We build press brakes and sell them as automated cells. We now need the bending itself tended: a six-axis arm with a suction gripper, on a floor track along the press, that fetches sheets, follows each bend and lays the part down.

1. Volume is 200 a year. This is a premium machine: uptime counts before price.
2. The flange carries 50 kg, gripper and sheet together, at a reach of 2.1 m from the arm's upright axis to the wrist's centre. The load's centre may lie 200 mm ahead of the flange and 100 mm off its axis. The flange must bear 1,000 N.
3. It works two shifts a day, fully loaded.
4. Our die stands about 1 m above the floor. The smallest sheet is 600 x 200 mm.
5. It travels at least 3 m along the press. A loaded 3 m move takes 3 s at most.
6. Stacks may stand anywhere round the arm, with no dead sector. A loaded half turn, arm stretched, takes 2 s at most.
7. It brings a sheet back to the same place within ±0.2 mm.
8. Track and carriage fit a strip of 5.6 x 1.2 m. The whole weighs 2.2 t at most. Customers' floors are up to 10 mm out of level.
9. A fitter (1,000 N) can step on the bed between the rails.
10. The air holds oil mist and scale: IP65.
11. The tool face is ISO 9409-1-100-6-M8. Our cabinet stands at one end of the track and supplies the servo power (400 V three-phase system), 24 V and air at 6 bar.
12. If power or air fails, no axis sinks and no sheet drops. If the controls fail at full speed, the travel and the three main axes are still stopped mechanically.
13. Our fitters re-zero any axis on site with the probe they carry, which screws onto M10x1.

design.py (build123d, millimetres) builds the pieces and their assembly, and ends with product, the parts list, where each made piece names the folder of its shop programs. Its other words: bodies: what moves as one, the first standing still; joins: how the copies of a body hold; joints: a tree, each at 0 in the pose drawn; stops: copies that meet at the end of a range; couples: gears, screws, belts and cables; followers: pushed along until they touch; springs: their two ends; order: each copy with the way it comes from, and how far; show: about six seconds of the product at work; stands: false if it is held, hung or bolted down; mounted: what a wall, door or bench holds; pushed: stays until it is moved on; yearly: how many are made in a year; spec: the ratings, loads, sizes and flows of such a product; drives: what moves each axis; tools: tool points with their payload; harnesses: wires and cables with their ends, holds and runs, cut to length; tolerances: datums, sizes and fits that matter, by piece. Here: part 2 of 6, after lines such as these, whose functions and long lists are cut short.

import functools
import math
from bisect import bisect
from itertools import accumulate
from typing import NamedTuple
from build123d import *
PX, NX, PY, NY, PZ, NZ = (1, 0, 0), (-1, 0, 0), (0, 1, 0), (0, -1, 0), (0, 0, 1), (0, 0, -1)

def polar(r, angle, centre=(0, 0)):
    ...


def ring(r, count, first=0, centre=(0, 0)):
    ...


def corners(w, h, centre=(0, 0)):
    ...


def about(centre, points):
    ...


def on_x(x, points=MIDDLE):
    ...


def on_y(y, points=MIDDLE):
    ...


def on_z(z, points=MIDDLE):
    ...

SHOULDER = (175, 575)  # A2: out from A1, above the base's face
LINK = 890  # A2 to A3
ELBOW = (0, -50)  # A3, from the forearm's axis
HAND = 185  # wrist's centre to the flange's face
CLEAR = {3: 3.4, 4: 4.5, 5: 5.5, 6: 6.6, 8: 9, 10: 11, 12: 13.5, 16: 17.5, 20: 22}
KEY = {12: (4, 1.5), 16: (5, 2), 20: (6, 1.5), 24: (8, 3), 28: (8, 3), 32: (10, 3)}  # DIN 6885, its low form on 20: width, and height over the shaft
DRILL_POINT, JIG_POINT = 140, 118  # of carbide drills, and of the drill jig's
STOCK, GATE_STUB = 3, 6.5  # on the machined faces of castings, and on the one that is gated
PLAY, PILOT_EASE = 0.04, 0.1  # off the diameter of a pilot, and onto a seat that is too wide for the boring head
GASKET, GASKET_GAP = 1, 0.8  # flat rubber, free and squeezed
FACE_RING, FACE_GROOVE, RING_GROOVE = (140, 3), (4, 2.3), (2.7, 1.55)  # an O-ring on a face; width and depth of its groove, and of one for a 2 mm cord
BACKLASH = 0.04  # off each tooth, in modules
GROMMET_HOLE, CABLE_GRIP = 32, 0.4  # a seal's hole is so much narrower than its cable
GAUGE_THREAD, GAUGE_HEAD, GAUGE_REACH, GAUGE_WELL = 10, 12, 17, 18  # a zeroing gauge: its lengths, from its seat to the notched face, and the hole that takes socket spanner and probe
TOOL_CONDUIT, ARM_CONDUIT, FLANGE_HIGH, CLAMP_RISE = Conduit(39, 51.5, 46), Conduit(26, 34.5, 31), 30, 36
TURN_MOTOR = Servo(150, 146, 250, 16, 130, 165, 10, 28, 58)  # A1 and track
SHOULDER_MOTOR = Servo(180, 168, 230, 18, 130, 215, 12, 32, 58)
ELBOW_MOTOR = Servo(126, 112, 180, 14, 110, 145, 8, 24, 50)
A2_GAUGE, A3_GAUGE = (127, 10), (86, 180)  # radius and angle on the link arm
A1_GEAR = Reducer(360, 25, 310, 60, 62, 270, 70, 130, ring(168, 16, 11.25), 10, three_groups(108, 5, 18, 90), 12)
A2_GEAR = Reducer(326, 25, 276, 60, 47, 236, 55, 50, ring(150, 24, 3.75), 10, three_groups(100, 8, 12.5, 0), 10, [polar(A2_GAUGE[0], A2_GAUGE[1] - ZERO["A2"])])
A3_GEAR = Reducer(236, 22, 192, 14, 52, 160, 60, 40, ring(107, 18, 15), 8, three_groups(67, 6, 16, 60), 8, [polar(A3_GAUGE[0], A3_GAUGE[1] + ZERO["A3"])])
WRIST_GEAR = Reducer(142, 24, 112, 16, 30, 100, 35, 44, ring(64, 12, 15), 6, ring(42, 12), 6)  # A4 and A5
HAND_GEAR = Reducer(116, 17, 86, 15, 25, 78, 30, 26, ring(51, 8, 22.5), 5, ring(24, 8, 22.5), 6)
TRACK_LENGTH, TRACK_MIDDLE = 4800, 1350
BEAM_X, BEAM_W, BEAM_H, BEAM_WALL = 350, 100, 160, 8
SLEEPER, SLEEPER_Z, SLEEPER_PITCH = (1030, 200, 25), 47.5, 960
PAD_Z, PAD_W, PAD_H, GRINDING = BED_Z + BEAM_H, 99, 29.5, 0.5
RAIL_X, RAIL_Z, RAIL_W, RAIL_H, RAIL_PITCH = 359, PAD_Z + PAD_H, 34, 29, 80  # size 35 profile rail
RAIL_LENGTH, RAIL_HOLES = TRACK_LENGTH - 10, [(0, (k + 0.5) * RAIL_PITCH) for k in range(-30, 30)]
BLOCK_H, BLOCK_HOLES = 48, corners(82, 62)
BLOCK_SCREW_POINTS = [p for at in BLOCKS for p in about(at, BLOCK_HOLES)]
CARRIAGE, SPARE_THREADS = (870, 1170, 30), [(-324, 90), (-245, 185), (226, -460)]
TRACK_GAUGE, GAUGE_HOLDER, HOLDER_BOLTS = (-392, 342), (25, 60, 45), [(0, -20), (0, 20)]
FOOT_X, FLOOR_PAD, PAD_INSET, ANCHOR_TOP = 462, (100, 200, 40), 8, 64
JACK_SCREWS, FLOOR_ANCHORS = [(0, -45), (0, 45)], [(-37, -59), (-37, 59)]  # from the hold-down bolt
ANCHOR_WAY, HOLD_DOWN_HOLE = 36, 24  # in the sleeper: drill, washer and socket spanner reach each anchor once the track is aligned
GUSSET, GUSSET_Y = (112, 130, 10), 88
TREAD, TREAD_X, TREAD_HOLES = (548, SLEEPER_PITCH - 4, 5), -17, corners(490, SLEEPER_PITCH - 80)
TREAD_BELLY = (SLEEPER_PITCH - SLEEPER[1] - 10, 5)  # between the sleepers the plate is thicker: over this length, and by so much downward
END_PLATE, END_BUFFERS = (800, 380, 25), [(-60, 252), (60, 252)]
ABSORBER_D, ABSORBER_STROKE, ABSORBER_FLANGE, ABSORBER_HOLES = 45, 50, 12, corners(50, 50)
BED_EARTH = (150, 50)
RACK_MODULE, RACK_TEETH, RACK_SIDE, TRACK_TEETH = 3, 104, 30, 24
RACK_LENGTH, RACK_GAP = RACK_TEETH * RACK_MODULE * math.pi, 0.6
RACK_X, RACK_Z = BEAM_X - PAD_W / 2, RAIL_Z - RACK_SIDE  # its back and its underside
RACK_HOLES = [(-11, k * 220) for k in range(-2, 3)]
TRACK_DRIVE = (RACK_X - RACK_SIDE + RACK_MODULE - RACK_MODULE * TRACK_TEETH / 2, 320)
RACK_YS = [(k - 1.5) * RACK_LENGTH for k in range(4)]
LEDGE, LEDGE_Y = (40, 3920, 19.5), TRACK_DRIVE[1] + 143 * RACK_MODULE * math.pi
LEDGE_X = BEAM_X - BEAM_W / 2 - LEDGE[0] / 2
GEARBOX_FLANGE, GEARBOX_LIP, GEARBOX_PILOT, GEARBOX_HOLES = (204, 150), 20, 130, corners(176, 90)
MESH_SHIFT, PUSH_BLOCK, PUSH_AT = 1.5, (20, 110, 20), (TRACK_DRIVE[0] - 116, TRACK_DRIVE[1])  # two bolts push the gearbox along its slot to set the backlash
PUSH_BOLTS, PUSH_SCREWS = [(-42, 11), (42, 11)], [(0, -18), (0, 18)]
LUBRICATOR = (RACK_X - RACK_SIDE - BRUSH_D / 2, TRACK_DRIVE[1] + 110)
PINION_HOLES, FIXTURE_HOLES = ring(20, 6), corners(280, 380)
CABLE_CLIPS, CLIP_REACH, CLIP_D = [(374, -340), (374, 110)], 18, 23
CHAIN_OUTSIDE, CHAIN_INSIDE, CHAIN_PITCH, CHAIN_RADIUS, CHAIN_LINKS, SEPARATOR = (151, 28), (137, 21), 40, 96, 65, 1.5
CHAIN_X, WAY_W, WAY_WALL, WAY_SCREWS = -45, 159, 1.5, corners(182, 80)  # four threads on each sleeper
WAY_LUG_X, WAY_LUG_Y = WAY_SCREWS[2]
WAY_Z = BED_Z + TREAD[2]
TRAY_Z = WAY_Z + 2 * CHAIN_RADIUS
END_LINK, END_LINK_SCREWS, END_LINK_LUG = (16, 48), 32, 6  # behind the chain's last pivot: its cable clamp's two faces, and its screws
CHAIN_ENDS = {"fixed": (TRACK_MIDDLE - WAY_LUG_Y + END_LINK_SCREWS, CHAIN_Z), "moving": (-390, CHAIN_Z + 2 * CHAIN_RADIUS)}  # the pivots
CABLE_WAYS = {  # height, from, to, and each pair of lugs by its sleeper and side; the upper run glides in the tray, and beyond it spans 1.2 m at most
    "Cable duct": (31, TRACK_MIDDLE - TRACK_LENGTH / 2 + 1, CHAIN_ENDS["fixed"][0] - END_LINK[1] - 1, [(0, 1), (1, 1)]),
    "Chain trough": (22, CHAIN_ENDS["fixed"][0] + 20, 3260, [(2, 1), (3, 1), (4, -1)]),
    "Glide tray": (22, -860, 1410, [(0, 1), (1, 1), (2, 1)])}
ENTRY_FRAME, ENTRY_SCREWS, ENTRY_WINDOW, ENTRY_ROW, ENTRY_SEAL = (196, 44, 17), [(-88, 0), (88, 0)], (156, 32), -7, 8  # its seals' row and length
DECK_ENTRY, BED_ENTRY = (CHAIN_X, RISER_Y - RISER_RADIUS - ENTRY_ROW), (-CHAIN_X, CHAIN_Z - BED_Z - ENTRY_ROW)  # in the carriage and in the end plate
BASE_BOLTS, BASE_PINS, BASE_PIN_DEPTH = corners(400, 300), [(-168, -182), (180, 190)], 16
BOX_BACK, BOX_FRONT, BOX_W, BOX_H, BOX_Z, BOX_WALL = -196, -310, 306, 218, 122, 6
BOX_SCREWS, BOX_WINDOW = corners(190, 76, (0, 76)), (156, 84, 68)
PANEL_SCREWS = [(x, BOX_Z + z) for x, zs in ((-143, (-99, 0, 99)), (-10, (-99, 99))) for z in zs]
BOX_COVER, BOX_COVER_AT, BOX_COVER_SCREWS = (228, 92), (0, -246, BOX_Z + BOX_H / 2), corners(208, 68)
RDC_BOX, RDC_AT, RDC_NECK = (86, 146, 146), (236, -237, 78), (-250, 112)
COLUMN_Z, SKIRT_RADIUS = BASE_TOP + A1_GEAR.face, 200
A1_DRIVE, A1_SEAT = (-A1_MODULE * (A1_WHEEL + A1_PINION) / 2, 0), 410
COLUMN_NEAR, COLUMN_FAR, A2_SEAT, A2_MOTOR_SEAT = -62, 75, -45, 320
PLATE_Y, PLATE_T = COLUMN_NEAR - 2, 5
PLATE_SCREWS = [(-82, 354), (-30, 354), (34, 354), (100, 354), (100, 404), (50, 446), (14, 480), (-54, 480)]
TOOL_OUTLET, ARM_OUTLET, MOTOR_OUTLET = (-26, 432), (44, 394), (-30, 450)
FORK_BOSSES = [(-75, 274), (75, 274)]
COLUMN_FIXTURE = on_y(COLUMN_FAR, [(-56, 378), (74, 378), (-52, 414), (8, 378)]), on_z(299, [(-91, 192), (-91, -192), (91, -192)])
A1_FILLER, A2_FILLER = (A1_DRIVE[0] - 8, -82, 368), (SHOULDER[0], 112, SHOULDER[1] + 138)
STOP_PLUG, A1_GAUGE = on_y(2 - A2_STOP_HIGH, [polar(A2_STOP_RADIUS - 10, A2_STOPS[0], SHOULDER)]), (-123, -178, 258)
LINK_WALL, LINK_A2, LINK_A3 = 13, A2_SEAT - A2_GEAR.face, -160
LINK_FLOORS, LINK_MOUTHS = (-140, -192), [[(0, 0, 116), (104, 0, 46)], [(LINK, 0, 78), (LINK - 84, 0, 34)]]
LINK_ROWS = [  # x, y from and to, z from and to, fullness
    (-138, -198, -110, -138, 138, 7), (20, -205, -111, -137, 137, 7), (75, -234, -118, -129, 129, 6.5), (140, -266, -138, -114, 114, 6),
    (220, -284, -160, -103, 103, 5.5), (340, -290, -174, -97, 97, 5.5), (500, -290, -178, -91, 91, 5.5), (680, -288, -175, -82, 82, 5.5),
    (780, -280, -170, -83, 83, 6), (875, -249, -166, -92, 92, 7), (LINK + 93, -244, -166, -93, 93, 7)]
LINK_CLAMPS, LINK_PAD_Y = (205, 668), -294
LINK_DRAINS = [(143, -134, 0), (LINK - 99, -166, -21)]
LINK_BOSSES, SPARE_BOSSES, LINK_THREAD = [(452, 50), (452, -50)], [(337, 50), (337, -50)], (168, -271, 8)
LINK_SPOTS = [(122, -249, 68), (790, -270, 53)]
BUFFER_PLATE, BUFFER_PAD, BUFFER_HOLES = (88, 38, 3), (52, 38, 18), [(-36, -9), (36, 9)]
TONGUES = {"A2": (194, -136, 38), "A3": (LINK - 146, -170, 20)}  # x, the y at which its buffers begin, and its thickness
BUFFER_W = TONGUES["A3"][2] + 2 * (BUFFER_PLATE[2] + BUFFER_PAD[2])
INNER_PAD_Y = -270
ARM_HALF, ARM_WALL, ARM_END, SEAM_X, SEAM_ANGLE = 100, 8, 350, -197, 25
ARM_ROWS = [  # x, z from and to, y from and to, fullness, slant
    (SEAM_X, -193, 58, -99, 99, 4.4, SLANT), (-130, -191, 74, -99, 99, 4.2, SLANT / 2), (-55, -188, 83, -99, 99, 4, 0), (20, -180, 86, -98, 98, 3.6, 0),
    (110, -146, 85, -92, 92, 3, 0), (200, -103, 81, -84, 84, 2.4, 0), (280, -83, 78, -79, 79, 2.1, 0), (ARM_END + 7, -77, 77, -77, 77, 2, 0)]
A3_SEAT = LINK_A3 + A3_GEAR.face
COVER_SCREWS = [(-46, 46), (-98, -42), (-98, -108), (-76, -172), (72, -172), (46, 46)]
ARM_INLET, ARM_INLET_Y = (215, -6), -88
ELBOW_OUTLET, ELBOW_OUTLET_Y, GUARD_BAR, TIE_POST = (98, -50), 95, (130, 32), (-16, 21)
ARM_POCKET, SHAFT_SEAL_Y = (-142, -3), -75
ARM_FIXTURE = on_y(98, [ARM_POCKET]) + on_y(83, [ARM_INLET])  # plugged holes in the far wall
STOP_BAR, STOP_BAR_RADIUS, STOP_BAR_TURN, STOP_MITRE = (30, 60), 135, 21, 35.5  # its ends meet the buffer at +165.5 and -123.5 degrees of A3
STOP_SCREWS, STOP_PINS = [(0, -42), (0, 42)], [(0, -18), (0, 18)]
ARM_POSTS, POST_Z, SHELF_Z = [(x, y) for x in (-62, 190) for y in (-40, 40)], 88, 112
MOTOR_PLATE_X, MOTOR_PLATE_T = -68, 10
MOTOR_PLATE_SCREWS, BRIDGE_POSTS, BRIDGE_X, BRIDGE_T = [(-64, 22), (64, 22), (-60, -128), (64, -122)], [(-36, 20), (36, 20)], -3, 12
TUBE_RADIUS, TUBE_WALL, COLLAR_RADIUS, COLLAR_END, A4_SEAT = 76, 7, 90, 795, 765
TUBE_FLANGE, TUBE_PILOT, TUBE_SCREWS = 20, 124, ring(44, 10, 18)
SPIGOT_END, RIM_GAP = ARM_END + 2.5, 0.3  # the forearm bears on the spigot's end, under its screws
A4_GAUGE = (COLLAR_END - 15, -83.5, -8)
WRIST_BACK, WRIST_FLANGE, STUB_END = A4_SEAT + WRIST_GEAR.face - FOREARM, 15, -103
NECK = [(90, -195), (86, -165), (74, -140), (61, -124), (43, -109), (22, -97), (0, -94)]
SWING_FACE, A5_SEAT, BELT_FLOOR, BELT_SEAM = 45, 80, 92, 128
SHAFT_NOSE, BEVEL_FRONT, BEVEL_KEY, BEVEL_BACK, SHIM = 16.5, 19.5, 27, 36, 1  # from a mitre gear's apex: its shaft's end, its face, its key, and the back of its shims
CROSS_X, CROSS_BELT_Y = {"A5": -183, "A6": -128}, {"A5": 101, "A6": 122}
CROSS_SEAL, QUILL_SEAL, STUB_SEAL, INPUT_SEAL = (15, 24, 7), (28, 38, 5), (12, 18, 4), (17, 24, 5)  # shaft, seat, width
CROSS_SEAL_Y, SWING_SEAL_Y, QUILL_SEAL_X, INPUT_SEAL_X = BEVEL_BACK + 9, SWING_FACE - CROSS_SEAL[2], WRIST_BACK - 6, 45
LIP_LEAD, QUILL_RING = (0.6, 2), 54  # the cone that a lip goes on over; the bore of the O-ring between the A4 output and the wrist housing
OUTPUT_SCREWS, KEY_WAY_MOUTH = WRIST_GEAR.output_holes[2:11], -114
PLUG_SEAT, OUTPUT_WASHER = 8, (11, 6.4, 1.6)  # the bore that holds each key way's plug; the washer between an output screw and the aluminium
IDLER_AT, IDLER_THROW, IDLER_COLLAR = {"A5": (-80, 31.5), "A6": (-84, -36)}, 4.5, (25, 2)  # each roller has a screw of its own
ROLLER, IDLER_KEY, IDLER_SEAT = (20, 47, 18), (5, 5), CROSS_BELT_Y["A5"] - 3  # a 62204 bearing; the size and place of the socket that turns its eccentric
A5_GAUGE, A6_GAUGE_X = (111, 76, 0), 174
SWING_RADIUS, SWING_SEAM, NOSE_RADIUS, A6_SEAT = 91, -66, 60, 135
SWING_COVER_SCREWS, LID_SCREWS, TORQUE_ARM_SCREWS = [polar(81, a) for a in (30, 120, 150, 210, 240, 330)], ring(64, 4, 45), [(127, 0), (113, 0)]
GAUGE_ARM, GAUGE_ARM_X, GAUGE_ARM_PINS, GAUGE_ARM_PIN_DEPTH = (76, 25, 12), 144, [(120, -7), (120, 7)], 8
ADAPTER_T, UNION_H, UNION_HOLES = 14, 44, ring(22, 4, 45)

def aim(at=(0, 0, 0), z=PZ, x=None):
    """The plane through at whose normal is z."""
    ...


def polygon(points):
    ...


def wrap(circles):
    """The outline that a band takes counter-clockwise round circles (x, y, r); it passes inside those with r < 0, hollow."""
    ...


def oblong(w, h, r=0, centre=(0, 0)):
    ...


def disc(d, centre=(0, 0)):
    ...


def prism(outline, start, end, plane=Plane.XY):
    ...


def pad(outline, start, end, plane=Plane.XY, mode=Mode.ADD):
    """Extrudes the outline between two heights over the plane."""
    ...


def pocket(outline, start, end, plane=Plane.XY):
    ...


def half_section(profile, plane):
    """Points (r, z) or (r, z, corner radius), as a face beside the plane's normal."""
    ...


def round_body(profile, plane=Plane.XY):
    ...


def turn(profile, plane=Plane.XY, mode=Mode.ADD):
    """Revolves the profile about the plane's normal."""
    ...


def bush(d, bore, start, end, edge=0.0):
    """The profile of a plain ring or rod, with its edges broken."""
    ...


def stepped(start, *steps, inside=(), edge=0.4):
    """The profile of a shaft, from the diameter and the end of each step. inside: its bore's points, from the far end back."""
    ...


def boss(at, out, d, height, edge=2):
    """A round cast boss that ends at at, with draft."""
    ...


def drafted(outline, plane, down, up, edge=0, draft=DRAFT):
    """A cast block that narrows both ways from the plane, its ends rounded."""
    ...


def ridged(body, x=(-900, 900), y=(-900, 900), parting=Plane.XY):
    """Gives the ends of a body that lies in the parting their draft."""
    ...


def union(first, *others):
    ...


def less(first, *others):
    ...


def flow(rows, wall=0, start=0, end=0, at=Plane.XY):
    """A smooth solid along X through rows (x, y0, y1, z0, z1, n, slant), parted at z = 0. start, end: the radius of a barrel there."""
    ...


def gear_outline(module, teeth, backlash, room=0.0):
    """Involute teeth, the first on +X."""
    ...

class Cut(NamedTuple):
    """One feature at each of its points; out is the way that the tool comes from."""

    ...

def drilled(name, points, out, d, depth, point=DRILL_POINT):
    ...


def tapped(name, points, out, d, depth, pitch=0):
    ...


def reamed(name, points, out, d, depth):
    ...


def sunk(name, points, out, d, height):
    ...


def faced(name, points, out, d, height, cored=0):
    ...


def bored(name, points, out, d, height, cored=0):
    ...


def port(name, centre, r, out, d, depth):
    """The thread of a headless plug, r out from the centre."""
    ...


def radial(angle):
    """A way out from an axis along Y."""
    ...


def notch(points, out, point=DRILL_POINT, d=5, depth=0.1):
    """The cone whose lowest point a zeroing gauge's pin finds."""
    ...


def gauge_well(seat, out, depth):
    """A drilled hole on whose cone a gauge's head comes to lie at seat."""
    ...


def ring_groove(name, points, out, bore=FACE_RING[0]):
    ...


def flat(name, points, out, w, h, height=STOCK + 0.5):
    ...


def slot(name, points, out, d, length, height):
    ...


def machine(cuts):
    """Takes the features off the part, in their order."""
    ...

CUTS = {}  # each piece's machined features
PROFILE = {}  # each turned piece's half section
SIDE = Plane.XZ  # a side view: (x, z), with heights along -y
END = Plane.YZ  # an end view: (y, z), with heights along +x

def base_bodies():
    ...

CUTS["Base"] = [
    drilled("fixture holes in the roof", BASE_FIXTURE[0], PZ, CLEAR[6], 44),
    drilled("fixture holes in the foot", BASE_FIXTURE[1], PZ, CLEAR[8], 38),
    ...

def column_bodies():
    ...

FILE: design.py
CUTS["Column"] = [
    drilled("fixture holes in the wall", COLUMN_FIXTURE[0], PY, CLEAR[8], 17),
    drilled("fixture holes in the pads", COLUMN_FIXTURE[1], PZ, CLEAR[6], 52),
    faced("A1 case face", on_z(COLUMN_Z), NZ, 390, GATE_STUB, 304),
    bored("A1 case pilot", on_z(COLUMN_Z + 36), NZ, A1_GEAR.pilot, 36, 304),
    bored("sleeve seal seat", on_z(333), NZ, 120, 12, 112),
    tapped("A1 case screws", on_z(COLUMN_Z, A1_GEAR.case_holes), NZ, 10, 22.5),
    flat("A1 motor face", on_z(A1_SEAT, [(A1_DRIVE[0] - 4, 0)]), PZ, 176, 184, 6),
    bored("A1 motor pilot", on_z(A1_SEAT - 10, [A1_DRIVE]), PZ, TURN_MOTOR.pilot, 10, 124),
    ring_groove("A1 motor seal", on_z(A1_SEAT, [A1_DRIVE]), PZ),
    tapped("A1 motor screws", on_z(A1_SEAT, TURN_MOTOR.holes(A1_DRIVE)), PZ, 10, 21.5),
    flat("resting face", on_z(SHOULDER[1] + 172, [(SHOULDER[0], 6)]), PZ, 96, 150, 4.5),
    sunk("A2 filler seat", [A2_FILLER], PZ, 24, 7),
    tapped("A2 filler", [A2_FILLER], PZ, 12, 15),
    faced("A2 case face", on_y(A2_SEAT, [SHOULDER]), NY, A2_GEAR.flange + 4, 23, 270),
    bored("A2 case pilot", on_y(A2_SEAT + 63, [SHOULDER]), NY, A2_GEAR.pilot, 63, 270),
    tapped("A2 case screws", on_y(A2_SEAT, about(SHOULDER, A2_GEAR.case_holes)), NY, 10, 22.5),
    flat("conduit plate seat", on_y(PLATE_Y + GASKET_GAP, [(9, 419)]), NY, 216, 152, 18),
    tapped("conduit plate screws", on_y(PLATE_Y + GASKET_GAP, PLATE_SCREWS), NY, 5, 9),
    flat("near fork pads", on_y(-SKIRT_RADIUS, FORK_BOSSES), NY, 60, 60),
    tapped("near fork threads", on_y(-SKIRT_RADIUS, FORK_BOSSES), NY, 16, 14),
    sunk("plug seat", STOP_PLUG, NY, 18, 3),
    tapped("plug thread", STOP_PLUG, NY, 8, 10),
    flat("gauge seat", [Vector(A1_GAUGE) + (0, 6, 11)], NY, 32, 22, 17),
    tapped("gauge thread", [A1_GAUGE], PZ, 8, 17),
    sunk("A1 filler seat", [A1_FILLER], NY, 24, 3),
    tapped("A1 filler", [A1_FILLER], NY, 12, 28),
    flat("far fork pads", on_y(SKIRT_RADIUS, FORK_BOSSES), PY, 60, 60),
    tapped("far fork threads", on_y(SKIRT_RADIUS, FORK_BOSSES), PY, 16, 14),
    flat("A2 motor face", on_y(A2_MOTOR_SEAT, [SHOULDER]), PY, 204, 204),
    bored("A2 motor pilot", on_y(A2_MOTOR_SEAT - 10, [SHOULDER]), PY, SHOULDER_MOTOR.pilot, 10, 124),
    ring_groove("A2 motor seal", on_y(A2_MOTOR_SEAT, [SHOULDER]), PY),
    tapped("A2 motor screws", on_y(A2_MOTOR_SEAT, SHOULDER_MOTOR.holes(SHOULDER)), PY, 12, 23),
    sunk("grommet seat", on_y(COLUMN_FAR + 3, [MOTOR_OUTLET]), PY, 50, 4),
    sunk("grommet hole", on_y(58, [MOTOR_OUTLET]), PY, GROMMET_HOLE, 21),
    port("oil port", (*A1_DRIVE, 294), 74.3, PY, 10, 12),  # A1's level
    port("oil port", (SHOULDER[0], 112, SHOULDER[1]), 141.4, radial(20), 10, 19),  # A2's level
    port("oil port", (SHOULDER[0], 100, SHOULDER[1]), 142.9, radial(-75), 16, 21)]  # drains A2


def link_arm_bodies():
    hubs = [ridged(round_body(bush(2 * r, 0, -reach, 20), aim((x, y, 0), PY)), (-200, 1100), (-400, y + 3 + 2 * STOCK))
            for x, y, r, reach in ((0, LINK_A2, 131, 45), (LINK, LINK_A3, 88, 35))]
    pads = [drafted(oblong(44, 30, 5, (x, LINK_PAD_Y - STOCK + 15)), Plane.XY, 56, 56, 3) for x in LINK_CLAMPS]
    pads += [boss((x, LINK_PAD_Y - STOCK, z), NY, 30, 19) for x, z in LINK_BOSSES + SPARE_BOSSES]
    pads.append(drafted(oblong(22, 22, 3, (LINK - A3_GAUGE[0] + 1, LINK_A3 - 5.5)), Plane.XY, 10, 10, 2))  # round the A3 gauge
    pads.append(drafted(oblong(24, 46, 4, (A2_GAUGE[0] - 2, LINK_A2 - 16)), Plane.XY, 37, 37, 2))  # round the A2 gauge
    pads.append(drafted(wrap([(-42, -116, 9), (-42, -150, 5)]), Plane.XY.offset(110), 0, 56, 2))  # the pointer that brings A2 near its zero
    for (x, y, thick), root in zip(TONGUES.values(), (-172, -184)):
        pads.append(drafted(oblong(BUFFER_PLATE[0] + 2, y + BUFFER_PLATE[1] - root, 4, (x, (y + BUFFER_PLATE[1] + root) / 2)), Plane.XY, thick / 2 + STOCK, thick / 2 + STOCK, 2))
    pads.append(drafted(oblong(22, 26, 6, (TONGUES["A2"][0], -154)), Plane.XY, 70, 70, 4))  # spreads the A2 tongue's load over the wall
    outer = union(flow(LINK_ROWS, start=138, end=93), *hubs, *pads)
    mouths = [prism(wrap(mouth), STOCK - floor, 320, SIDE) for mouth, floor in zip(LINK_MOUTHS, LINK_FLOORS)]
    dishes = [boss((x, y + 10, 0), PY, d, 20, 5) for x, y, d in ((0, LINK_FLOORS[0], 164), (LINK, LINK_FLOORS[1], 108))]
    rows = [(96, -247, -137, -100, 100, 4), *LINK_ROWS[3:-2], (815, -270, -184, -70, 70, 4)]
    return outer, less(union(flow(rows, LINK_WALL), *mouths, *dishes), *(boss(at, PY, 28, 14) for at in on_y(INNER_PAD_Y, LINK_BOSSES)))


def buffer_seats(side):
    """The middles of the buffers on one flank of the tongues."""
    return [(x, y + BUFFER_PLATE[1] / 2, side * thick / 2) for x, y, thick in TONGUES.values()]


CLAMP_HOLES = [(0, -42), (0, 42)]
LINK_GAUGES = on_y(A2_SEAT - A2_GEAR.barrel - GAUGE_REACH, [polar(*A2_GAUGE)]) + on_y(A3_SEAT - A3_GEAR.barrel - GAUGE_REACH, [polar(*A3_GAUGE, (LINK, 0))])
CUTS["Link arm"] = [
    faced("A2 hub", on_y(LINK_A2 + 3), PY, 290, 7.5),
    bored("A2 output pilot", on_y(LINK_A2), PY, A2_GEAR.output, 3),
    faced("A3 hub", on_y(LINK_A3 + 3, [(LINK, 0)]), PY, 195, 7),
    bored("A3 output pilot", on_y(LINK_A3, [(LINK, 0)]), PY, A3_GEAR.output, 3),
    *(flat("tongue flanks", on_y(y, [(x, side * (thick / 2 + 12)) for side in (-1, 1)]), PY, BUFFER_PLATE[0] + 22, 24, BUFFER_PLATE[1] + 1) for x, y, thick in TONGUES.values()),
    *(tapped("buffer screws", [(x + u, y + side * v, z) for x, y, z in buffer_seats(side) for u, v in BUFFER_HOLES], (0, 0, side), 6, 13) for side in (-1, 1)),
    drilled("A2 output screws", on_y(LINK_A2, A2_GEAR.output_holes), PY, CLEAR[10], 44),
    drilled("A3 output screws", on_y(LINK_A3, about((LINK, 0), A3_GEAR.output_holes)), PY, CLEAR[8], 36),
    drilled("drains", LINK_DRAINS, PY, CLEAR[6], 30),
    faced("A2 screw seat", on_y(LINK_FLOORS[0]), NY, 222, STOCK + 0.5, 166),
    faced("A3 screw seat", on_y(LINK_FLOORS[1], [(LINK, 0)]), NY, 151, STOCK + 0.5, 110),
    flat("clamp pads", on_y(LINK_PAD_Y, [(x, 0) for x in LINK_CLAMPS]), NY, 52, 124, 5),
    sunk("boss faces", on_y(LINK_PAD_Y, LINK_BOSSES + SPARE_BOSSES), NY, 34, 4),
    sunk("spare thread's face", [LINK_THREAD], NY, 18, 9),
    tapped("spare threads", on_y(LINK_PAD_Y, SPARE_BOSSES), NY, 8, 12),
    tapped("spare thread", [LINK_THREAD], NY, 8, 20),
    *(gauge_well(seat, NY, depth) for seat, depth in zip(LINK_GAUGES, (35, 27))),
    tapped("gauge threads", [(x, y + 12, z) for x, y, z in LINK_GAUGES], PY, 8, 15),
    sunk("clamping spots", LINK_SPOTS, NY, 26, 22),
    tapped("clamp screws", on_y(LINK_PAD_Y, [p for x in LINK_CLAMPS for p in about((x, 0), CLAMP_HOLES)]), NY, 6, 11),
    drilled("inner clamp screws", on_y(LINK_PAD_Y, LINK_BOSSES), NY, CLEAR[8], INNER_PAD_Y - LINK_PAD_Y + 1)]

SEAM = aim((SEAM_X, 0, 0), (*polar(1, 180 - SEAM_ANGLE), 0), (*polar(1, 270 - SEAM_ANGLE), 0))  # the rear cover's face


def on_seam(height, points):
    return [tuple(SEAM.from_local_coords((-u, v, height))) for u, v in points]


def on_stop_bar(points):
    return [polar(t, STOP_BAR_TURN + 90, polar(STOP_BAR_RADIUS + n, STOP_BAR_TURN, ELBOW)) for n, t in points]


def stop_bar_corners():
    """Each end lies flat on a side of the buffer."""
    half = lambda n: (STOP_BAR_RADIUS + n) * math.tan(math.radians(STOP_MITRE)) - BUFFER_W / 2 / math.cos(math.radians(STOP_MITRE))
    return [(n, math.copysign(half(n), t)) for n, t in corners(STOP_BAR[0], 1)]


def arm_housing_bodies():
    a3 = aim((ELBOW[0], 0, ELBOW[1]), NY)
    rows = [(SEAM_X - STOCK, *ARM_ROWS[0][1:]), *ARM_ROWS[1:]]
    drum = round_body([(0, 5), (125, 5), (121, STOCK - A3_SEAT, 2), (0, STOCK - A3_SEAT)], a3)
    motor_pad = drafted(oblong(136, 136, 14, ELBOW), SIDE.offset(-70), ARM_HALF + STOCK - 70, 0, 2)
    posts = [drafted(oblong(34, 34, 5, (x, POST_Z + STOCK - 16)), SIDE, 56, 56, 3) for x in (ARM_POSTS[0][0], ARM_POSTS[2][0])]
    stop = drafted(wrap([(*at, 4) for at in on_stop_bar(stop_bar_corners())]), SIDE.offset(30), 0, STOCK - A3_SEAT - 30.5, 1)
    bosses = [boss((ARM_INLET[0], ARM_INLET_Y - STOCK, ARM_INLET[1]), NY, 76, 42), boss((ELBOW_OUTLET[0], ELBOW_OUTLET_Y + STOCK, ELBOW_OUTLET[1]), PY, 48, 20)]
    outer = union(ridged(flow(rows, at=SIDE), x=(-400, ARM_END + 6), parting=SIDE), drum, motor_pad, stop, *posts, *bosses)
    inner = [(SEAM_X - 12, *ARM_ROWS[0][1:]), *ARM_ROWS[1:-1], (ARM_END - 26, *ARM_ROWS[-1][1:])]
    walls = [round_body([(0, 78), (116, 78, 4), (118, 110), (0, 110)], a3), prism(oblong(132, 132, 14, (ELBOW[0] + 6, ELBOW[1])), -110, -82, SIDE),
             prism(disc(76, ARM_INLET), 68, 100, SIDE), *(prism(disc(28, at), 66, 100, SIDE) for at in on_stop_bar(STOP_SCREWS)), prism(disc(54, ELBOW), 64, 100, SIDE),
             prism(disc(58, ARM_POCKET), 79, 105, SIDE), *(prism(disc(26, at), 62, 100) for at in ARM_POSTS)]
    lugs = [prism(wrap([(y, z, 12), (y * 1.6, z, 16)]), MOTOR_PLATE_X + 1.5, MOTOR_PLATE_X + 22, END) for y, z in MOTOR_PLATE_SCREWS]
    lugs += [prism(disc(20, at), MOTOR_PLATE_X - 2, MOTOR_PLATE_X + 5, END) for at in MOTOR_PLATE_SCREWS]
    lugs.append(prism(disc(12, GUARD_BAR), -110, 110, SIDE))  # keeps the cables off the shafts
    lugs += [prism(wrap([(-u, v, 7), (-u * 1.2, (v + 68) * 1.2 - 68, 12)]), -18, 20, SEAM) for u, v in COVER_SCREWS]
    room = union(less(flow(inner, ARM_WALL, at=SIDE), *walls, *lugs), prism(disc(64), 300, ARM_END + 12, END), prism(disc(104, ELBOW), -115, -70, SIDE))
    return outer, room


CUTS["Arm housing"] = [
    faced("A3 case face", on_y(A3_SEAT, [ELBOW]), NY, 248, STOCK + 0.5),
    bored("A3 case pilot", on_y(A3_SEAT + 15, [ELBOW]), NY, A3_GEAR.pilot, 15),
    bored("shaft seal seat", on_y(SHAFT_SEAL_Y + 7, [ELBOW]), NY, 40, SHAFT_SEAL_Y - A3_SEAT - 8),
    sunk("shaft way", on_y(-63, [ELBOW]), NY, 30, 5),
    tapped("A3 case screws", on_y(A3_SEAT, about(ELBOW, A3_GEAR.case_holes)), NY, 8, 15),
    flat("stop seat", on_y(A3_SEAT, [(132, 2)]), NY, 90, 176),
    tapped("stop screws", on_y(A3_SEAT, on_stop_bar(STOP_SCREWS)), NY, 12, 26),
    reamed("stop pins", on_y(A3_SEAT, on_stop_bar(STOP_PINS)), NY, 12, 12),
    sunk("plug pocket", on_y(-86, [ARM_POCKET]), NY, 46, 14),
    tapped("plug thread", on_y(-86, [ARM_POCKET]), NY, 8, 10),
    faced("conduit seat", on_y(ARM_INLET_Y, [ARM_INLET]), NY, 82, STOCK + 0.5),
    sunk("cable inlet", on_y(-60, [ARM_INLET]), NY, 40, 29),
    tapped("conduit flange screws", on_y(ARM_INLET_Y, ring(31, 2, 0, ARM_INLET)), NY, 4, 9),
    drilled("fixture holes", [Vector(at) + (0, 2, 0) for at in ARM_FIXTURE], PY, CLEAR[8], 16),
    flat("A3 motor face", on_y(ARM_HALF, [ELBOW]), PY, 146, 146, GATE_STUB),
    bored("A3 motor pilot", on_y(ARM_HALF - 10, [ELBOW]), PY, ELBOW_MOTOR.pilot, 10, 104),
    tapped("A3 motor screws", on_y(ARM_HALF, ELBOW_MOTOR.holes(ELBOW)), PY, 8, 21),
    sunk("grommet seat", on_y(ELBOW_OUTLET_Y, [ELBOW_OUTLET]), PY, 50, 4),
    sunk("grommet hole", on_y(ELBOW_OUTLET_Y - 16, [ELBOW_OUTLET]), PY, GROMMET_HOLE, 17),
    faced("spigot end", on_x(SPIGOT_END), PX, 170, GATE_STUB, 64),
    Cut("spigot", "forearm spigot", on_x(ARM_END - RIM_GAP), PX, TUBE_PILOT, 3, 170),
    tapped("forearm screws", on_x(SPIGOT_END, TUBE_SCREWS), PX, 10, 32),
    flat("post pads", on_z(POST_Z, [(x, 0) for x, _ in ARM_POSTS[::2]]), PZ, 56, 130, 5),
    tapped("post screws", on_z(POST_Z, ARM_POSTS), PZ, 8, 16),
    sunk("motor plate seats", on_x(MOTOR_PLATE_X, MOTOR_PLATE_SCREWS), NX, 28, 3),
    tapped("motor plate screws", on_x(MOTOR_PLATE_X, MOTOR_PLATE_SCREWS), NX, 8, 25),
    flat("cover face", on_seam(-GASKET_GAP, [(0, -68)]), tuple(SEAM.z_dir), 244, 274, STOCK + 1.5),
    tapped("cover screws", on_seam(-GASKET_GAP, COVER_SCREWS), tuple(SEAM.z_dir), 5, 10),
    *(cut for angle in (85, 265) for cut in (port("oil port", (ELBOW[0], -84.5, ELBOW[1]), 122, radial(angle), 10, 10),  # fill and drain A3
                                             drilled("oil way", on_y(-84.5, [polar(122, angle, ELBOW)]), radial(angle), 5, 50, JIG_POINT)))]


def forearm_bodies():
    back, front, inner = ARM_END - STOCK, COLLAR_END + STOCK, TUBE_RADIUS - TUBE_WALL
    tube = round_body([(0, back - 5), (TUBE_RADIUS, back - 5), (TUBE_RADIUS - 1, 712, 60), (COLLAR_RADIUS, 768, 40), (COLLAR_RADIUS, front), (0, front)], END)
    room = round_body([(0, back - 10), (32, back - 10), (32, ARM_END + TUBE_FLANGE + 2), (inner, ARM_END + TUBE_FLANGE + 2, 6), (inner - 1, 715, 20),
                       (53, 742, 6), (53, A4_SEAT + STOCK), (70, A4_SEAT + STOCK, 3), (71, front + 10), (0, front + 10)], END)
    return ridged(tube, x=(back - 2, 900)), room


CUTS["Forearm"] = [
    faced("collar end", on_x(COLLAR_END), PX, 190, 5, 140),
    faced("A4 case face", on_x(A4_SEAT), PX, WRIST_GEAR.flange + 4, COLLAR_END - A4_SEAT + 0.5, 106),
    bored("A4 case pilot", on_x(A4_SEAT - 30), PX, WRIST_GEAR.pilot, 30, 106),
    tapped("A4 case screws", on_x(A4_SEAT, WRIST_GEAR.case_holes), PX, 6, 13),
    faced("rear face", on_x(ARM_END), NX, 162, GATE_STUB, 64),
    bored("spigot seat", on_x(SPIGOT_END), NX, TUBE_PILOT + PLAY, SPIGOT_END - ARM_END, 64),
    Cut("back", "screw seat", on_x(ARM_END + TUBE_FLANGE), NX, 110, 3, 64),
    drilled("flange screws", on_x(SPIGOT_END, TUBE_SCREWS), NX, CLEAR[10], TUBE_FLANGE),
    flat("gauge pocket", on_y(-76, [(752, -14)]), NY, 56, 44, 15),
    tapped("gauge thread", on_x(COLLAR_END, [A4_GAUGE[1:]]), PX, 8, 18),
    port("sight port", (732, 0, 0), 82.8, (0, *polar(1, 130)), 16, 34)]  # shows the shafts as they enter the A4 reducer

BELT_ROOM = [(0, 0, 82), (-104, 26, 48), (-180, 0, 38), (-104, -26, 48)]
BELT_COVER_SCREWS = [polar(88, 40), polar(88, -40), (-40, 85), (-40, -85), (-147, 65), (-147, -65), (-224, 0)]
BLOCK_MIDDLE = sum(CROSS_X.values()) / 2
BLOCK_SCREWS, BLOCK_FLANGE, BLOCK_CORNER, WELL_D = corners(44, 68, (BLOCK_MIDDLE, 0)), (122, 80), 38, 56


def wrist_housing_bodies():
    back = WRIST_BACK - 3 - STOCK
    dome = Edge.make_spline([Vector(r, x) for r, x in NECK], [Vector(0, 1), Vector(-1, 0)])
    rest = Wire.make_polygon([NECK[-1], (0, back - 5), (COLLAR_RADIUS, back - 5), NECK[0]], close=False)
    neck = Solid.revolve(END.location * (Plane.XZ * Face(Wire([dome, *rest.edges()]))), 360, Axis.X)
    side = prism(wrap([(x, z, r + 14) for x, z, r in BELT_ROOM]), -BELT_SEAM - STOCK, STOCK + 2.5 - A5_SEAT, SIDE)
    side = ridged(side.fillet(14, side.faces().sort_by(Axis.Y)[0].edges()), y=(A5_SEAT - STOCK - 1.5, 200))
    web = flow([(2, -226, -112, -62, 62, 2.4), (25, -228, -95.5, -70, 70, 2.4), (50, -229, -94.5, -68, 68, 2.4), (70, -229, -88, -66, 66, 2.4), (100, -227, -78, -64, 64, 2.2)],
               at=aim(z=NZ, x=PY))
    ear = drafted(wrap([(84, 85, 5), (98, 68, 5), (116, 68, 5), (116, 74, 5), (90, 90, 4)]), Plane.XY, 11, 11, 2)  # for the A5 gauge
    outer = union(ridged(neck, x=(back - 2, 0)), web, side, ear)
    front, plug_wall = WRIST_BACK + WRIST_FLANGE + 2, KEY_WAY_MOUTH - PLUG_SEAT
    bevels = round_body([(0, front), (81, front, 6), (78, -168, 40), (49, plug_wall, 6), (30, plug_wall, 3), (29, -112, 2), (0, -112)], END)
    well = prism(wrap([(x, 0, 27) for x in CROSS_X.values()]), -100, -14, SIDE)
    belts = less(prism(wrap(BELT_ROOM), -BELT_SEAM - 12, -BELT_FLOOR - 2, SIDE), *(boss(at, PY, 24, 10, 1) for at in on_y(IDLER_SEAT + 2, IDLER_AT.values())))
    return outer, union(bevels, well, belts)


CUTS["Wrist housing"] = [
    faced("rear face", on_x(WRIST_BACK - 3), NX, 190, GATE_STUB),
    bored("A4 output pilot", on_x(WRIST_BACK), NX, WRIST_GEAR.output, 3),
    ring_groove("A4 output seal", on_x(WRIST_BACK), NX, QUILL_RING),
    sunk("shaft way", on_x(WRIST_BACK + 20), NX, 37, 21),
    bored("A5 quill bearing seat", on_x(WRIST_BACK + 13), NX, 42, 13, 37),
    notch(on_x(WRIST_BACK - 3, [A4_GAUGE[1:]]), NX),
    drilled("A4 output screws", on_x(WRIST_BACK, OUTPUT_SCREWS), NX, CLEAR[6], WRIST_FLANGE + 3),
    faced("spot faces", on_x(KEY_WAY_MOUTH, OUTPUT_SCREWS), PX, 14, 20),  # the drill of the key ways starts on these
    sunk("key ways and screw seats", on_x(WRIST_BACK + WRIST_FLANGE, OUTPUT_SCREWS), PX, 12, 130),
    drilled("A6 stub way", on_x(NECK[-1][1]), PX, 18, 20),
    Cut("blind", "A6 stub bearing seat", on_x(STUB_END - 6), PX, 22, 16),
    faced("A5 case face", on_y(A5_SEAT), NY, 150, STOCK + 2),
    bored("A5 case pilot", on_y(BELT_FLOOR + 3), NY, WRIST_GEAR.pilot, BELT_FLOOR + 3 - A5_SEAT),
    tapped("A5 case screws", on_y(BELT_FLOOR + 2, WRIST_GEAR.case_holes), PY, 6, 17),
    flat("cover face", on_y(BELT_SEAM - GASKET_GAP, [(-68, 0)]), PY, 350, 210, STOCK + 1.5),
    slot("bearing block seat", on_y(BELT_FLOOR, [(BLOCK_MIDDLE, 0)]), PY, BLOCK_FLANGE[1] + 3, BLOCK_FLANGE[0] - BLOCK_FLANGE[1], BELT_SEAM - BELT_FLOOR),
    slot("bearing block well", on_y(BEVEL_BACK - 2, [(BLOCK_MIDDLE, 0)]), PY, WELL_D, CROSS_X["A6"] - CROSS_X["A5"], BELT_FLOOR - BEVEL_BACK + 2),
    slot("O-ring rebate", on_y(BELT_FLOOR - RING_GROOVE[0], [(BLOCK_MIDDLE, 0)]), PY, WELL_D + 2 * RING_GROOVE[1], CROSS_X["A6"] - CROSS_X["A5"], RING_GROOVE[0]),
    sunk("gauge seat", [A5_GAUGE], PY, GAUGE_WELL, 14),
    tapped("gauge thread", [A5_GAUGE], PY, 8, 17),
    tapped("bearing block screws", on_y(BELT_FLOOR, BLOCK_SCREWS), PY, 5, 10.5),
    sunk("idler seats", on_y(IDLER_SEAT, IDLER_AT.values()), PY, 28, 3),
    tapped("idler screws", on_y(IDLER_SEAT, IDLER_AT.values()), PY, 6, 16),
    tapped("cover screws", on_y(BELT_SEAM - GASKET_GAP, BELT_COVER_SCREWS), PY, 4, 9),
    *(port("oil port", (-195, 0, 0), COLLAR_RADIUS, (0, *polar(1, angle)), 10, 14) for angle in (-65, 65))]  # fill and drain the mitre gears' room


def swing_housing_bodies():
    top, rim = SWING_FACE + 3 + STOCK, SWING_SEAM - STOCK
    drum = ridged(round_body([(0, rim), (SWING_RADIUS, rim), (SWING_RADIUS, top + 2, 10), (0, top + 2)], aim(z=PY)), y=(-200, top + 1.5))
    nose = round_body([(0, 60), (NOSE_RADIUS - 14, 60), (NOSE_RADIUS, 84, 10), (NOSE_RADIUS, A6_SEAT + STOCK, 1), (0, A6_SEAT + STOCK + 1.5)], END)
    floor = SWING_FACE - WRIST_FLANGE - 2
    room = less(round_body([(0, rim - 10), (55, rim - 10), (55, -44), (80, -38, 5), (80, floor, 6), (0, floor)], aim(z=PY)), prism(oblong(70, 76, 8, (71, 0)), -40, 50, SIDE))
    throat = round_body([(0, 52), (24, 52, 5), (28, 96, 10), (40, 112, 5), (40, A6_SEAT + 12), (0, A6_SEAT + 12)], END)
    arm_pad = drafted(oblong(56, 30, 4, (108, rim + 15)), Plane.XY, 16, 16, 2)
    return union(drum, nose, arm_pad), room, throat

CUTS["Swing housing"] = [
    faced("hub face", on_y(SWING_FACE + 3), PY, 156, 12),
    bored("A5 output pilot", on_y(SWING_FACE), PY, WRIST_GEAR.output, 3),
    drilled("shaft way", on_y(SWING_FACE), PY, 20, WRIST_FLANGE + 3),
    bored("swing shaft seal seat", on_y(SWING_SEAL_Y), PY, CROSS_SEAL[1], CROSS_SEAL[2], 20),
    sunk("notch's face", [Vector(A5_GAUGE) - (0, GAUGE_REACH, 0)], PY, 26, 2),
    notch([Vector(A5_GAUGE) - (0, GAUGE_REACH, 0)], PY),
    drilled("A5 output screws", on_y(SWING_FACE, OUTPUT_SCREWS), PY, CLEAR[6], WRIST_FLANGE + 3),
    flat("cover face", on_y(SWING_SEAM, [(24, 0)]), NY, 240, 196, 5),
    tapped("torque arm screws", on_y(SWING_SEAM, TORQUE_ARM_SCREWS), NY, 5, 13),
    reamed("gauge arm pins", on_y(SWING_SEAM, GAUGE_ARM_PINS), NY, 4, GAUGE_ARM_PIN_DEPTH),
    bored("lid seat", on_y(SWING_SEAM + 8), NY, 114, 8, 110),
    sunk("screw seats", on_y(SWING_FACE - WRIST_FLANGE, OUTPUT_SCREWS), NY, 12, 3),
    tapped("lid screws", on_y(SWING_SEAM, LID_SCREWS), NY, 5, 11.5),
    tapped("cover screws", on_y(SWING_SEAM, SWING_COVER_SCREWS), NY, 5, 11),
    faced("A6 case face", on_x(A6_SEAT), PX, 130, 5, 80),
    bored("A6 case pilot", on_x(A6_SEAT - 17), PX, HAND_GEAR.pilot, 17, 80),
    drilled("input shaft way", on_x(52), PX, 20, 18),
    Cut("blind", "input bearing seat", on_x(40), PX, 24, 13),
    tapped("A6 case screws", on_x(A6_SEAT, HAND_GEAR.case_holes), PX, 5, 11)]


def casting(name, outer, *rooms):
    """The outer body, cored and then machined."""
    add(outer, clean=False)
    for room in rooms:
        add(room, mode=Mode.SUBTRACT, clean=False)
    machine(CUTS.get(name, ()))


def make_base():
    with BuildPart() as piece:
        casting("Base", *base_bodies())
    return piece.part


def make_column():
    with BuildPart() as piece:
        casting("Column", *column_bodies())
    return piece.part


def make_link_arm():
    with BuildPart() as piece:
        casting("Link arm", *link_arm_bodies())
    return piece.part


def make_arm_housing():
    with BuildPart() as piece:
        casting("Arm housing", *arm_housing_bodies())
    return piece.part


def make_forearm():
    with BuildPart() as piece:
        casting("Forearm", *forearm_bodies())
    return piece.part


def make_wrist_housing():
    with BuildPart() as piece:
        casting("Wrist housing", *wrist_housing_bodies())
    return piece.part


def make_swing_housing():
    with BuildPart() as piece:
        casting("Swing housing", *swing_housing_bodies())
    return piece.part


# ================================================================ Track
def make_beam():
    with BuildPart() as piece:
        with BuildSketch(SIDE):
            RectangleRounded(BEAM_W, BEAM_H, 1.5 * BEAM_WALL)
            RectangleRounded(BEAM_W - 2 * BEAM_WALL, BEAM_H - 2 * BEAM_WALL, BEAM_WALL / 2, mode=Mode.SUBTRACT)
        extrude(amount=TRACK_LENGTH / 2, both=True)
    return piece.part


def bar(name, size):
    """A length of flat bar that lies on z = 0, with its holes."""
    pad(oblong(*size[:2]), 0, size[2])
    machine(CUTS.get(name, ()))


def plate(name, outline, thickness, *openings):
    """A cut plate that lies on z = 0, with its machined features."""
    pad(outline, 0, thickness)
    for opening in openings:
        pocket(opening, 0, thickness)
    machine(CUTS.get(name, ()))


def turned(name):
    turn(PROFILE[name])
    machine(CUTS.get(name, ()))


def cut_teeth(module, teeth, start, end):
    pocket(disc(module * (teeth + 6)).cut(gear_outline(module, teeth, BACKLASH * module)).face(), start, end)


def cut_keyway(shaft, start, end):
    width, height = KEY[shaft]
    pocket(oblong(shaft / 2 + height + 0.3, width, centre=((shaft / 2 + height + 0.3) / 2, 0)), start, end)


def way_lugs(*ys):
    return [(CHAIN_X + side * WAY_LUG_X, y) for y in ys for side in (-1, 1)]


RAIL_PAD = (PAD_W, TRACK_LENGTH, PAD_H)
CUTS["Rail pad"] = [tapped("rail screws", on_z(PAD_H, about((RAIL_X - BEAM_X, 0), RAIL_HOLES)), PZ, 8, 18),
                    notch([(-TRACK_GAUGE[0] - BEAM_X, TRACK_MIDDLE - TRACK_GAUGE[1], PAD_H)], PZ, JIG_POINT, 7, 0.6)]
CUTS["Rack ledge"] = [tapped("rack screws", on_z(LEDGE[2], [p for y in RACK_YS for p in about((RACK_X - LEDGE_X, y), RACK_HOLES)]), PZ, 8, LEDGE[2] + 3)]
CUTS["Sleeper"] = [
    tapped("levelling screws", on_z(SLEEPER[2], [p for x in (-FOOT_X, FOOT_X) for p in about((x, 0), JACK_SCREWS)]), PZ, 20, SLEEPER[2] + 6),
    drilled("hold-down bolts", on_z(SLEEPER[2], [(-FOOT_X, 0), (FOOT_X, 0)]), PZ, HOLD_DOWN_HOLE, SLEEPER[2] + 1),
    sunk("ways to the anchors", on_z(0, [(side * (FOOT_X + x), y) for side in (-1, 1) for x, y in FLOOR_ANCHORS]), PZ, ANCHOR_WAY, SLEEPER[2]),
    tapped("tread plate screws", on_z(SLEEPER[2], [(x + TREAD_X, y - math.copysign(SLEEPER_PITCH / 2, y)) for x, y in TREAD_HOLES]), PZ, 6, 12),
    tapped("cable ways", on_z(SLEEPER[2], about((CHAIN_X, 0), WAY_SCREWS)), PZ, 8, SLEEPER[2] + 3)]
CUTS["Floor pad"] = [tapped("hold-down bolt", [(PAD_INSET, 0, FLOOR_PAD[2])], PZ, 20, FLOOR_PAD[2] + 6),
                     drilled("floor anchors", on_z(FLOOR_PAD[2], about((PAD_INSET, 0), FLOOR_ANCHORS)), PZ, 18, FLOOR_PAD[2] + 1)]
CUTS["Rack"] = [drilled("screws", on_z(RACK_SIDE, RACK_HOLES), PZ, CLEAR[8], RACK_SIDE + 1), sunk("heads", on_z(RACK_SIDE - 9, RACK_HOLES), PZ, 15, 9)]
CUTS["End plate"] = [tapped("buffer screws", on_z(0, [p for at in END_BUFFERS for p in about(at, ABSORBER_HOLES)]), NZ, 8, END_PLATE[2] + 3), tapped("earth bolt", on_z(0, [BED_EARTH]), NZ, 8, 18),
                     tapped("cable entry screws", on_z(0, about(BED_ENTRY, ENTRY_SCREWS)), NZ, 5, 11)]
CUTS["Push block"] = [drilled("screws", on_z(PUSH_BLOCK[2], PUSH_SCREWS), PZ, CLEAR[10], PUSH_BLOCK[2] + 1), tapped("push bolts", on_x(-PUSH_BLOCK[0] / 2, PUSH_BOLTS), NX, 8, PUSH_BLOCK[0] + 3)]
HOLDER_SEAT = (0, 0, GAUGE_REACH - BLOCK_H + GAUGE_HOLDER[2])
CUTS["Gauge holder"] = [gauge_well(HOLDER_SEAT, PZ, GAUGE_HOLDER[2] - HOLDER_SEAT[2]), tapped("gauge thread", on_z(0), NZ, 8, HOLDER_SEAT[2] + 3),
                        tapped("bolts", on_z(GAUGE_HOLDER[2], HOLDER_BOLTS), PZ, 10, 19)]
CUTS["Carriage"] = [
    slot("gearbox slot", on_z(0, [TRACK_DRIVE]), PZ, GEARBOX_PILOT + PILOT_EASE, 2 * MESH_SHIFT, CARRIAGE[2]),
    slot("cable window", on_z(-0.3, [DECK_ENTRY]), PZ, ENTRY_WINDOW[1], ENTRY_WINDOW[0] - ENTRY_WINDOW[1], CARRIAGE[2] + 0.3),
    drilled("rail block screws", on_z(CARRIAGE[2], BLOCK_SCREW_POINTS), PZ, CLEAR[10], CARRIAGE[2] + 0.3),
    sunk("rail block screw heads", on_z(CARRIAGE[2] - 14, BLOCK_SCREW_POINTS), PZ, 18, 14),
    tapped("base bolts", on_z(CARRIAGE[2], BASE_BOLTS), PZ, 20, CARRIAGE[2] + 6),
    reamed("base pins", on_z(CARRIAGE[2], BASE_PINS), PZ, 12, BASE_PIN_DEPTH),
    drilled("fixture holes", on_z(CARRIAGE[2], FIXTURE_HOLES), PZ, CLEAR[6], CARRIAGE[2] + 0.3),
    tapped("gearbox screws", on_z(CARRIAGE[2], about(TRACK_DRIVE, GEARBOX_HOLES)), PZ, 10, 20),
    tapped("push block screws", on_z(CARRIAGE[2], about(PUSH_AT, PUSH_SCREWS)), PZ, 10, 20),
    tapped("lubricator", on_z(CARRIAGE[2], [LUBRICATOR]), PZ, 10, CARRIAGE[2] + 4),
    drilled("gauge holder bolts", on_z(CARRIAGE[2], about(TRACK_GAUGE, HOLDER_BOLTS)), PZ, CLEAR[10], CARRIAGE[2] + 0.3),
    drilled("probe's way", on_z(CARRIAGE[2], [TRACK_GAUGE]), PZ, GAUGE_WELL, CARRIAGE[2] + 0.3),
    tapped("spare threads", on_z(CARRIAGE[2], SPARE_THREADS), PZ, 16, CARRIAGE[2] + 5),
    tapped("cable clip screws", on_z(CARRIAGE[2], CABLE_CLIPS), PZ, 6, 14),
    tapped("cable entry screws", on_z(CARRIAGE[2], about(DECK_ENTRY, ENTRY_SCREWS)), PZ, 5, 11),
    tapped("energy chain screws", on_z(0, way_lugs(CHAIN_ENDS["moving"][0] - END_LINK_SCREWS)), NZ, 8, 17)]


def make_rail_pad():
    with BuildPart() as piece:
        bar("Rail pad", RAIL_PAD)
    return piece.part


def make_rack_ledge():
    with BuildPart() as piece:
        bar("Rack ledge", LEDGE)
    return piece.part


def make_sleeper():
    with BuildPart() as piece:
        bar("Sleeper", SLEEPER)
    return piece.part


def make_floor_pad():
    with BuildPart() as piece:
        bar("Floor pad", FLOOR_PAD)
    return piece.part


def make_push_block():
    with BuildPart() as piece:
        bar("Push block", PUSH_BLOCK)
    return piece.part


def make_gauge_holder():
    with BuildPart() as piece:
        bar("Gauge holder", GAUGE_HOLDER)
    return piece.part


def make_gusset():
    w, h, t = GUSSET
    with BuildPart() as piece:
        plate("Gusset", polygon([(0, 0), (w, 0), (w, 22), (14, h), (0, h)]), t)
    return piece.part


def make_tread_plate():
    with BuildPart() as piece:
        plate("Tread plate", oblong(*TREAD[:2], 6), TREAD[2], *(disc(8, at) for at in TREAD_HOLES),
              *(disc(10, (x - TREAD_X, side * y)) for side in (-1, 1) for x, y in way_lugs(SLEEPER_PITCH / 2 - WAY_LUG_Y)))
        pad(oblong(TREAD[0], TREAD_BELLY[0]), -TREAD_BELLY[1], 0)
    return piece.part


def end_plate_outline():
    w, h, _ = END_PLATE
    return wrap([(8 - w / 2, 8, 8), (w / 2 - 8, 8, 8), (w / 2 - 8, BEAM_H, 8), (140, BEAM_H + 38, -30), (100, h - 10, 10), (-100, h - 10, 10),
                 (-140, BEAM_H + 38, -30), (8 - w / 2, BEAM_H, 8)]).cut(oblong(CHAIN_OUTSIDE[0], 2 * CABLE_WAYS["Cable duct"][0], 6, (BED_ENTRY[0], 0)), *(disc(ABSORBER_D + 1, at) for at in END_BUFFERS)).face()


def make_end_plate():
    with BuildPart() as piece:
        plate("End plate", end_plate_outline(), END_PLATE[2])
    return piece.part


def make_rack():
    """Its back is on x = 0, and a tooth gap lies at each end and in the middle."""
    pitch, lean = RACK_MODULE * math.pi, math.tan(math.radians(20))
    half, line = pitch / 4 + BACKLASH * RACK_MODULE / 2, RACK_MODULE - RACK_SIDE
    gap = polygon([(line + h * RACK_MODULE, side * (half - h * RACK_MODULE * lean)) for h, side in ((-1.2, -1), (1.25, -1), (1.25, 1), (-1.2, 1))])
    with BuildPart() as piece:
        pad(oblong(RACK_SIDE, RACK_LENGTH - RACK_GAP, centre=(-RACK_SIDE / 2, 0)), 0, RACK_SIDE)
        with GridLocations(1, pitch, 1, RACK_TEETH + 1):
            add(prism(gap, -1, RACK_SIDE + 1), mode=Mode.SUBTRACT)
        machine(CUTS["Rack"])
    return piece.part


def make_carriage():
    with BuildPart() as piece:
        plate("Carriage", oblong(*CARRIAGE[:2], 20), CARRIAGE[2])
    return piece.part


PINION_TIP, PINION_W = RACK_MODULE * (TRACK_TEETH / 2 + 1), 28
PROFILE["Track pinion"] = bush(2 * PINION_TIP, 20, 0, PINION_W, 0.5)
CUTS["Track pinion"] = [drilled("screws", on_z(0, PINION_HOLES), NZ, CLEAR[8], PINION_W + 1), sunk("heads", on_z(9, PINION_HOLES), NZ, 14, 9)]


def make_track_pinion():
    with BuildPart() as piece:
        turned("Track pinion")
        cut_teeth(RACK_MODULE, TRACK_TEETH, 0, PINION_W)
    return piece.part


POST_HIGH, POST_STUD = TRAY_Z - WAY_Z - WAY_WALL, 20
PROFILE["Tray post"] = stepped(-POST_STUD, (8, -2.5), (6.2, 0), (18, POST_HIGH), edge=0.7)
CUTS["Tray post"] = [tapped("tray screw", on_z(POST_HIGH), PZ, 8, 18), drilled("hole for a tommy bar", [(9, 0, POST_HIGH - 50)], PX, 6, 19, JIG_POINT)]


def make_tray_post():
    with BuildPart() as piece:
        turned("Tray post")
    return piece.part


def angle_bracket(width, foot, leg, t):
    """A foot along +x on z = 0 and a leg up +z, bent with an inner radius of 1.5 thicknesses."""
    extrude(half_section([(0, 0, 2.5 * t), (foot, 0), (foot, t), (t, t, 1.5 * t), (t, leg), (0, leg)], Plane.XY), width / 2, both=True)


TORQUE_ARM_X = HAND + ADAPTER_T + 24
BRACKETS = {  # width, foot, leg, thickness, holes in the foot (x, y, d) and in the leg (y, z, d)
    "Conduit bracket": (110, 42, 64, 3, [(30, y, CLEAR[6]) for y in (-24, 24)], [(0, 30, 30), *((*at, CLEAR[4]) for at in ring(TOOL_CONDUIT.ears, 2, 0, (0, 30)))]),
    "Torque arm": (28, 118, 24, 2, [(TORQUE_ARM_X - x, z, d) for holes, d in ((TORQUE_ARM_SCREWS, CLEAR[5]), (GAUGE_ARM_PINS, CLEAR[4]), ([(A6_GAUGE_X, 0)], 8)) for x, z in holes],
                   [(0, 17, CLEAR[5])])}


def bracket(name):
    *size, foot_holes, leg_holes = BRACKETS[name]
    angle_bracket(*size)
    for x, y, d in foot_holes:
        pocket(disc(d, (x, y)), 0, size[3])
    for y, z, d in leg_holes:
        pocket(disc(d, (y, z)), 0, size[3], END)


def make_conduit_bracket():
    with BuildPart() as piece:
        bracket("Conduit bracket")
    return piece.part


def make_torque_arm():
    with BuildPart() as piece:
        bracket("Torque arm")
    return piece.part


# ================================================================ Base and column
def cast_box(size, depth, wall, screws, plane):
    """An open box whose floor lies on the plane: its outer body, and its room with a rib for each lid screw."""
    w, h = size
    mouth = plane.offset(depth + STOCK)
    room = drafted(oblong(w - 2 * wall, h - 2 * wall, 12), mouth.offset(1), depth + STOCK + 1 - wall, 0, 3)
    ribs = [drafted(wrap([(u, v, 7), (u + math.copysign(9, u), v + math.copysign(9, v), 9)] if abs(u) > w / 4 else [(-u, v, 7), (u, v, 7)]),
                    mouth.offset(2), depth + 6, 0, 0, -1) for u, v in screws if not 0 < u < w / 4]
    return drafted(oblong(w, h, 12), mouth, depth + 2 * STOCK, 0, 3), less(room, *ribs)


def connector_box_bodies():
    screws = [(side * x, z - BOX_Z) for x, z in PANEL_SCREWS for side in (-1, 1)]
    outer, room = cast_box((BOX_W, BOX_H), BOX_BACK - BOX_FRONT, BOX_WALL + 1.5, screws, aim((0, BOX_BACK, BOX_Z), NY))
    mullion = drafted(oblong(14, BOX_H, 2, (0, BOX_Z)), SIDE.offset(STOCK + 2 - BOX_FRONT), STOCK + 10, 0, 0, -1)  # backs the seam between the panels
    cover_pad = drafted(oblong(BOX_COVER[0] + 8, 20, 5, (0, BOX_COVER_AT[2] + 5.5 - 10)), SIDE.offset(STOCK - BOX_FRONT), BOX_BACK - BOX_FRONT + STOCK + 2, 0)
    return union(outer, cover_pad), union(less(room, mullion), drafted(oblong(*BOX_WINDOW[:2], 14, (0, BOX_WINDOW[2])), SIDE.offset(10 - BOX_BACK), 16, 0, 0, 3))


BOX_SIDE, RDC_NECK_HOLES = BOX_W / 2 - 4, ring(27, 4, 45)
CUTS["Connector box"] = [
    flat("back", on_y(BOX_BACK, [(0, BOX_Z)]), PY, BOX_W + 10, BOX_H + 10),
    drilled("base screws", on_y(BOX_BACK, BOX_SCREWS), PY, CLEAR[6], BOX_WALL + 2),
    flat("panel face", on_y(BOX_FRONT + GASKET_GAP, [(0, BOX_Z)]), NY, BOX_W + 20, BOX_H + 20, GATE_STUB),
    sunk("screw seats", on_y(BOX_BACK - BOX_WALL, BOX_SCREWS), NY, 14, 2),
    tapped("panel screws", on_y(BOX_FRONT + GASKET_GAP, [(side * x, z) for x, z in PANEL_SCREWS for side in (-1, 1)]), NY, 5, 11),
    faced("neck seat", on_x(BOX_SIDE, [RDC_NECK]), PX, 78, 4),
    sunk("neck hole", on_x(BOX_SIDE - 18, [RDC_NECK]), PX, GROMMET_HOLE, 18),
    *(tapped("neck screws", on_x(BOX_SIDE, about(RDC_NECK, holes)), PX, 5, depth) for holes, depth in ((RDC_NECK_HOLES[:2], 15), (RDC_NECK_HOLES[2:], 10))),
    flat("cover seat", [Vector(BOX_COVER_AT) - (0, 7, 0)], PZ, BOX_COVER[0] + 30, 140, 6),
    flat("hand holes", [Vector(BOX_COVER_AT) + (x, 0, -13) for x in (-56, 56)], PZ, 60, 50, 13),
    tapped("cover screws", on_z(BOX_COVER_AT[2], about(BOX_COVER_AT, BOX_COVER_SCREWS)), PZ, 4, 15)]
RDC_LID_SCREWS, RDC_FACE = corners(RDC_BOX[1] - 20, RDC_BOX[2] - 20), RDC_AT[1] - RDC_BOX[1] / 2 + 2.5
RDC_MIDDLE = RDC_AT[1:]


def resolver_box_bodies():
    return cast_box(RDC_BOX[1:], RDC_BOX[0], BOX_WALL + 1.5, RDC_LID_SCREWS, aim(RDC_AT, PX))
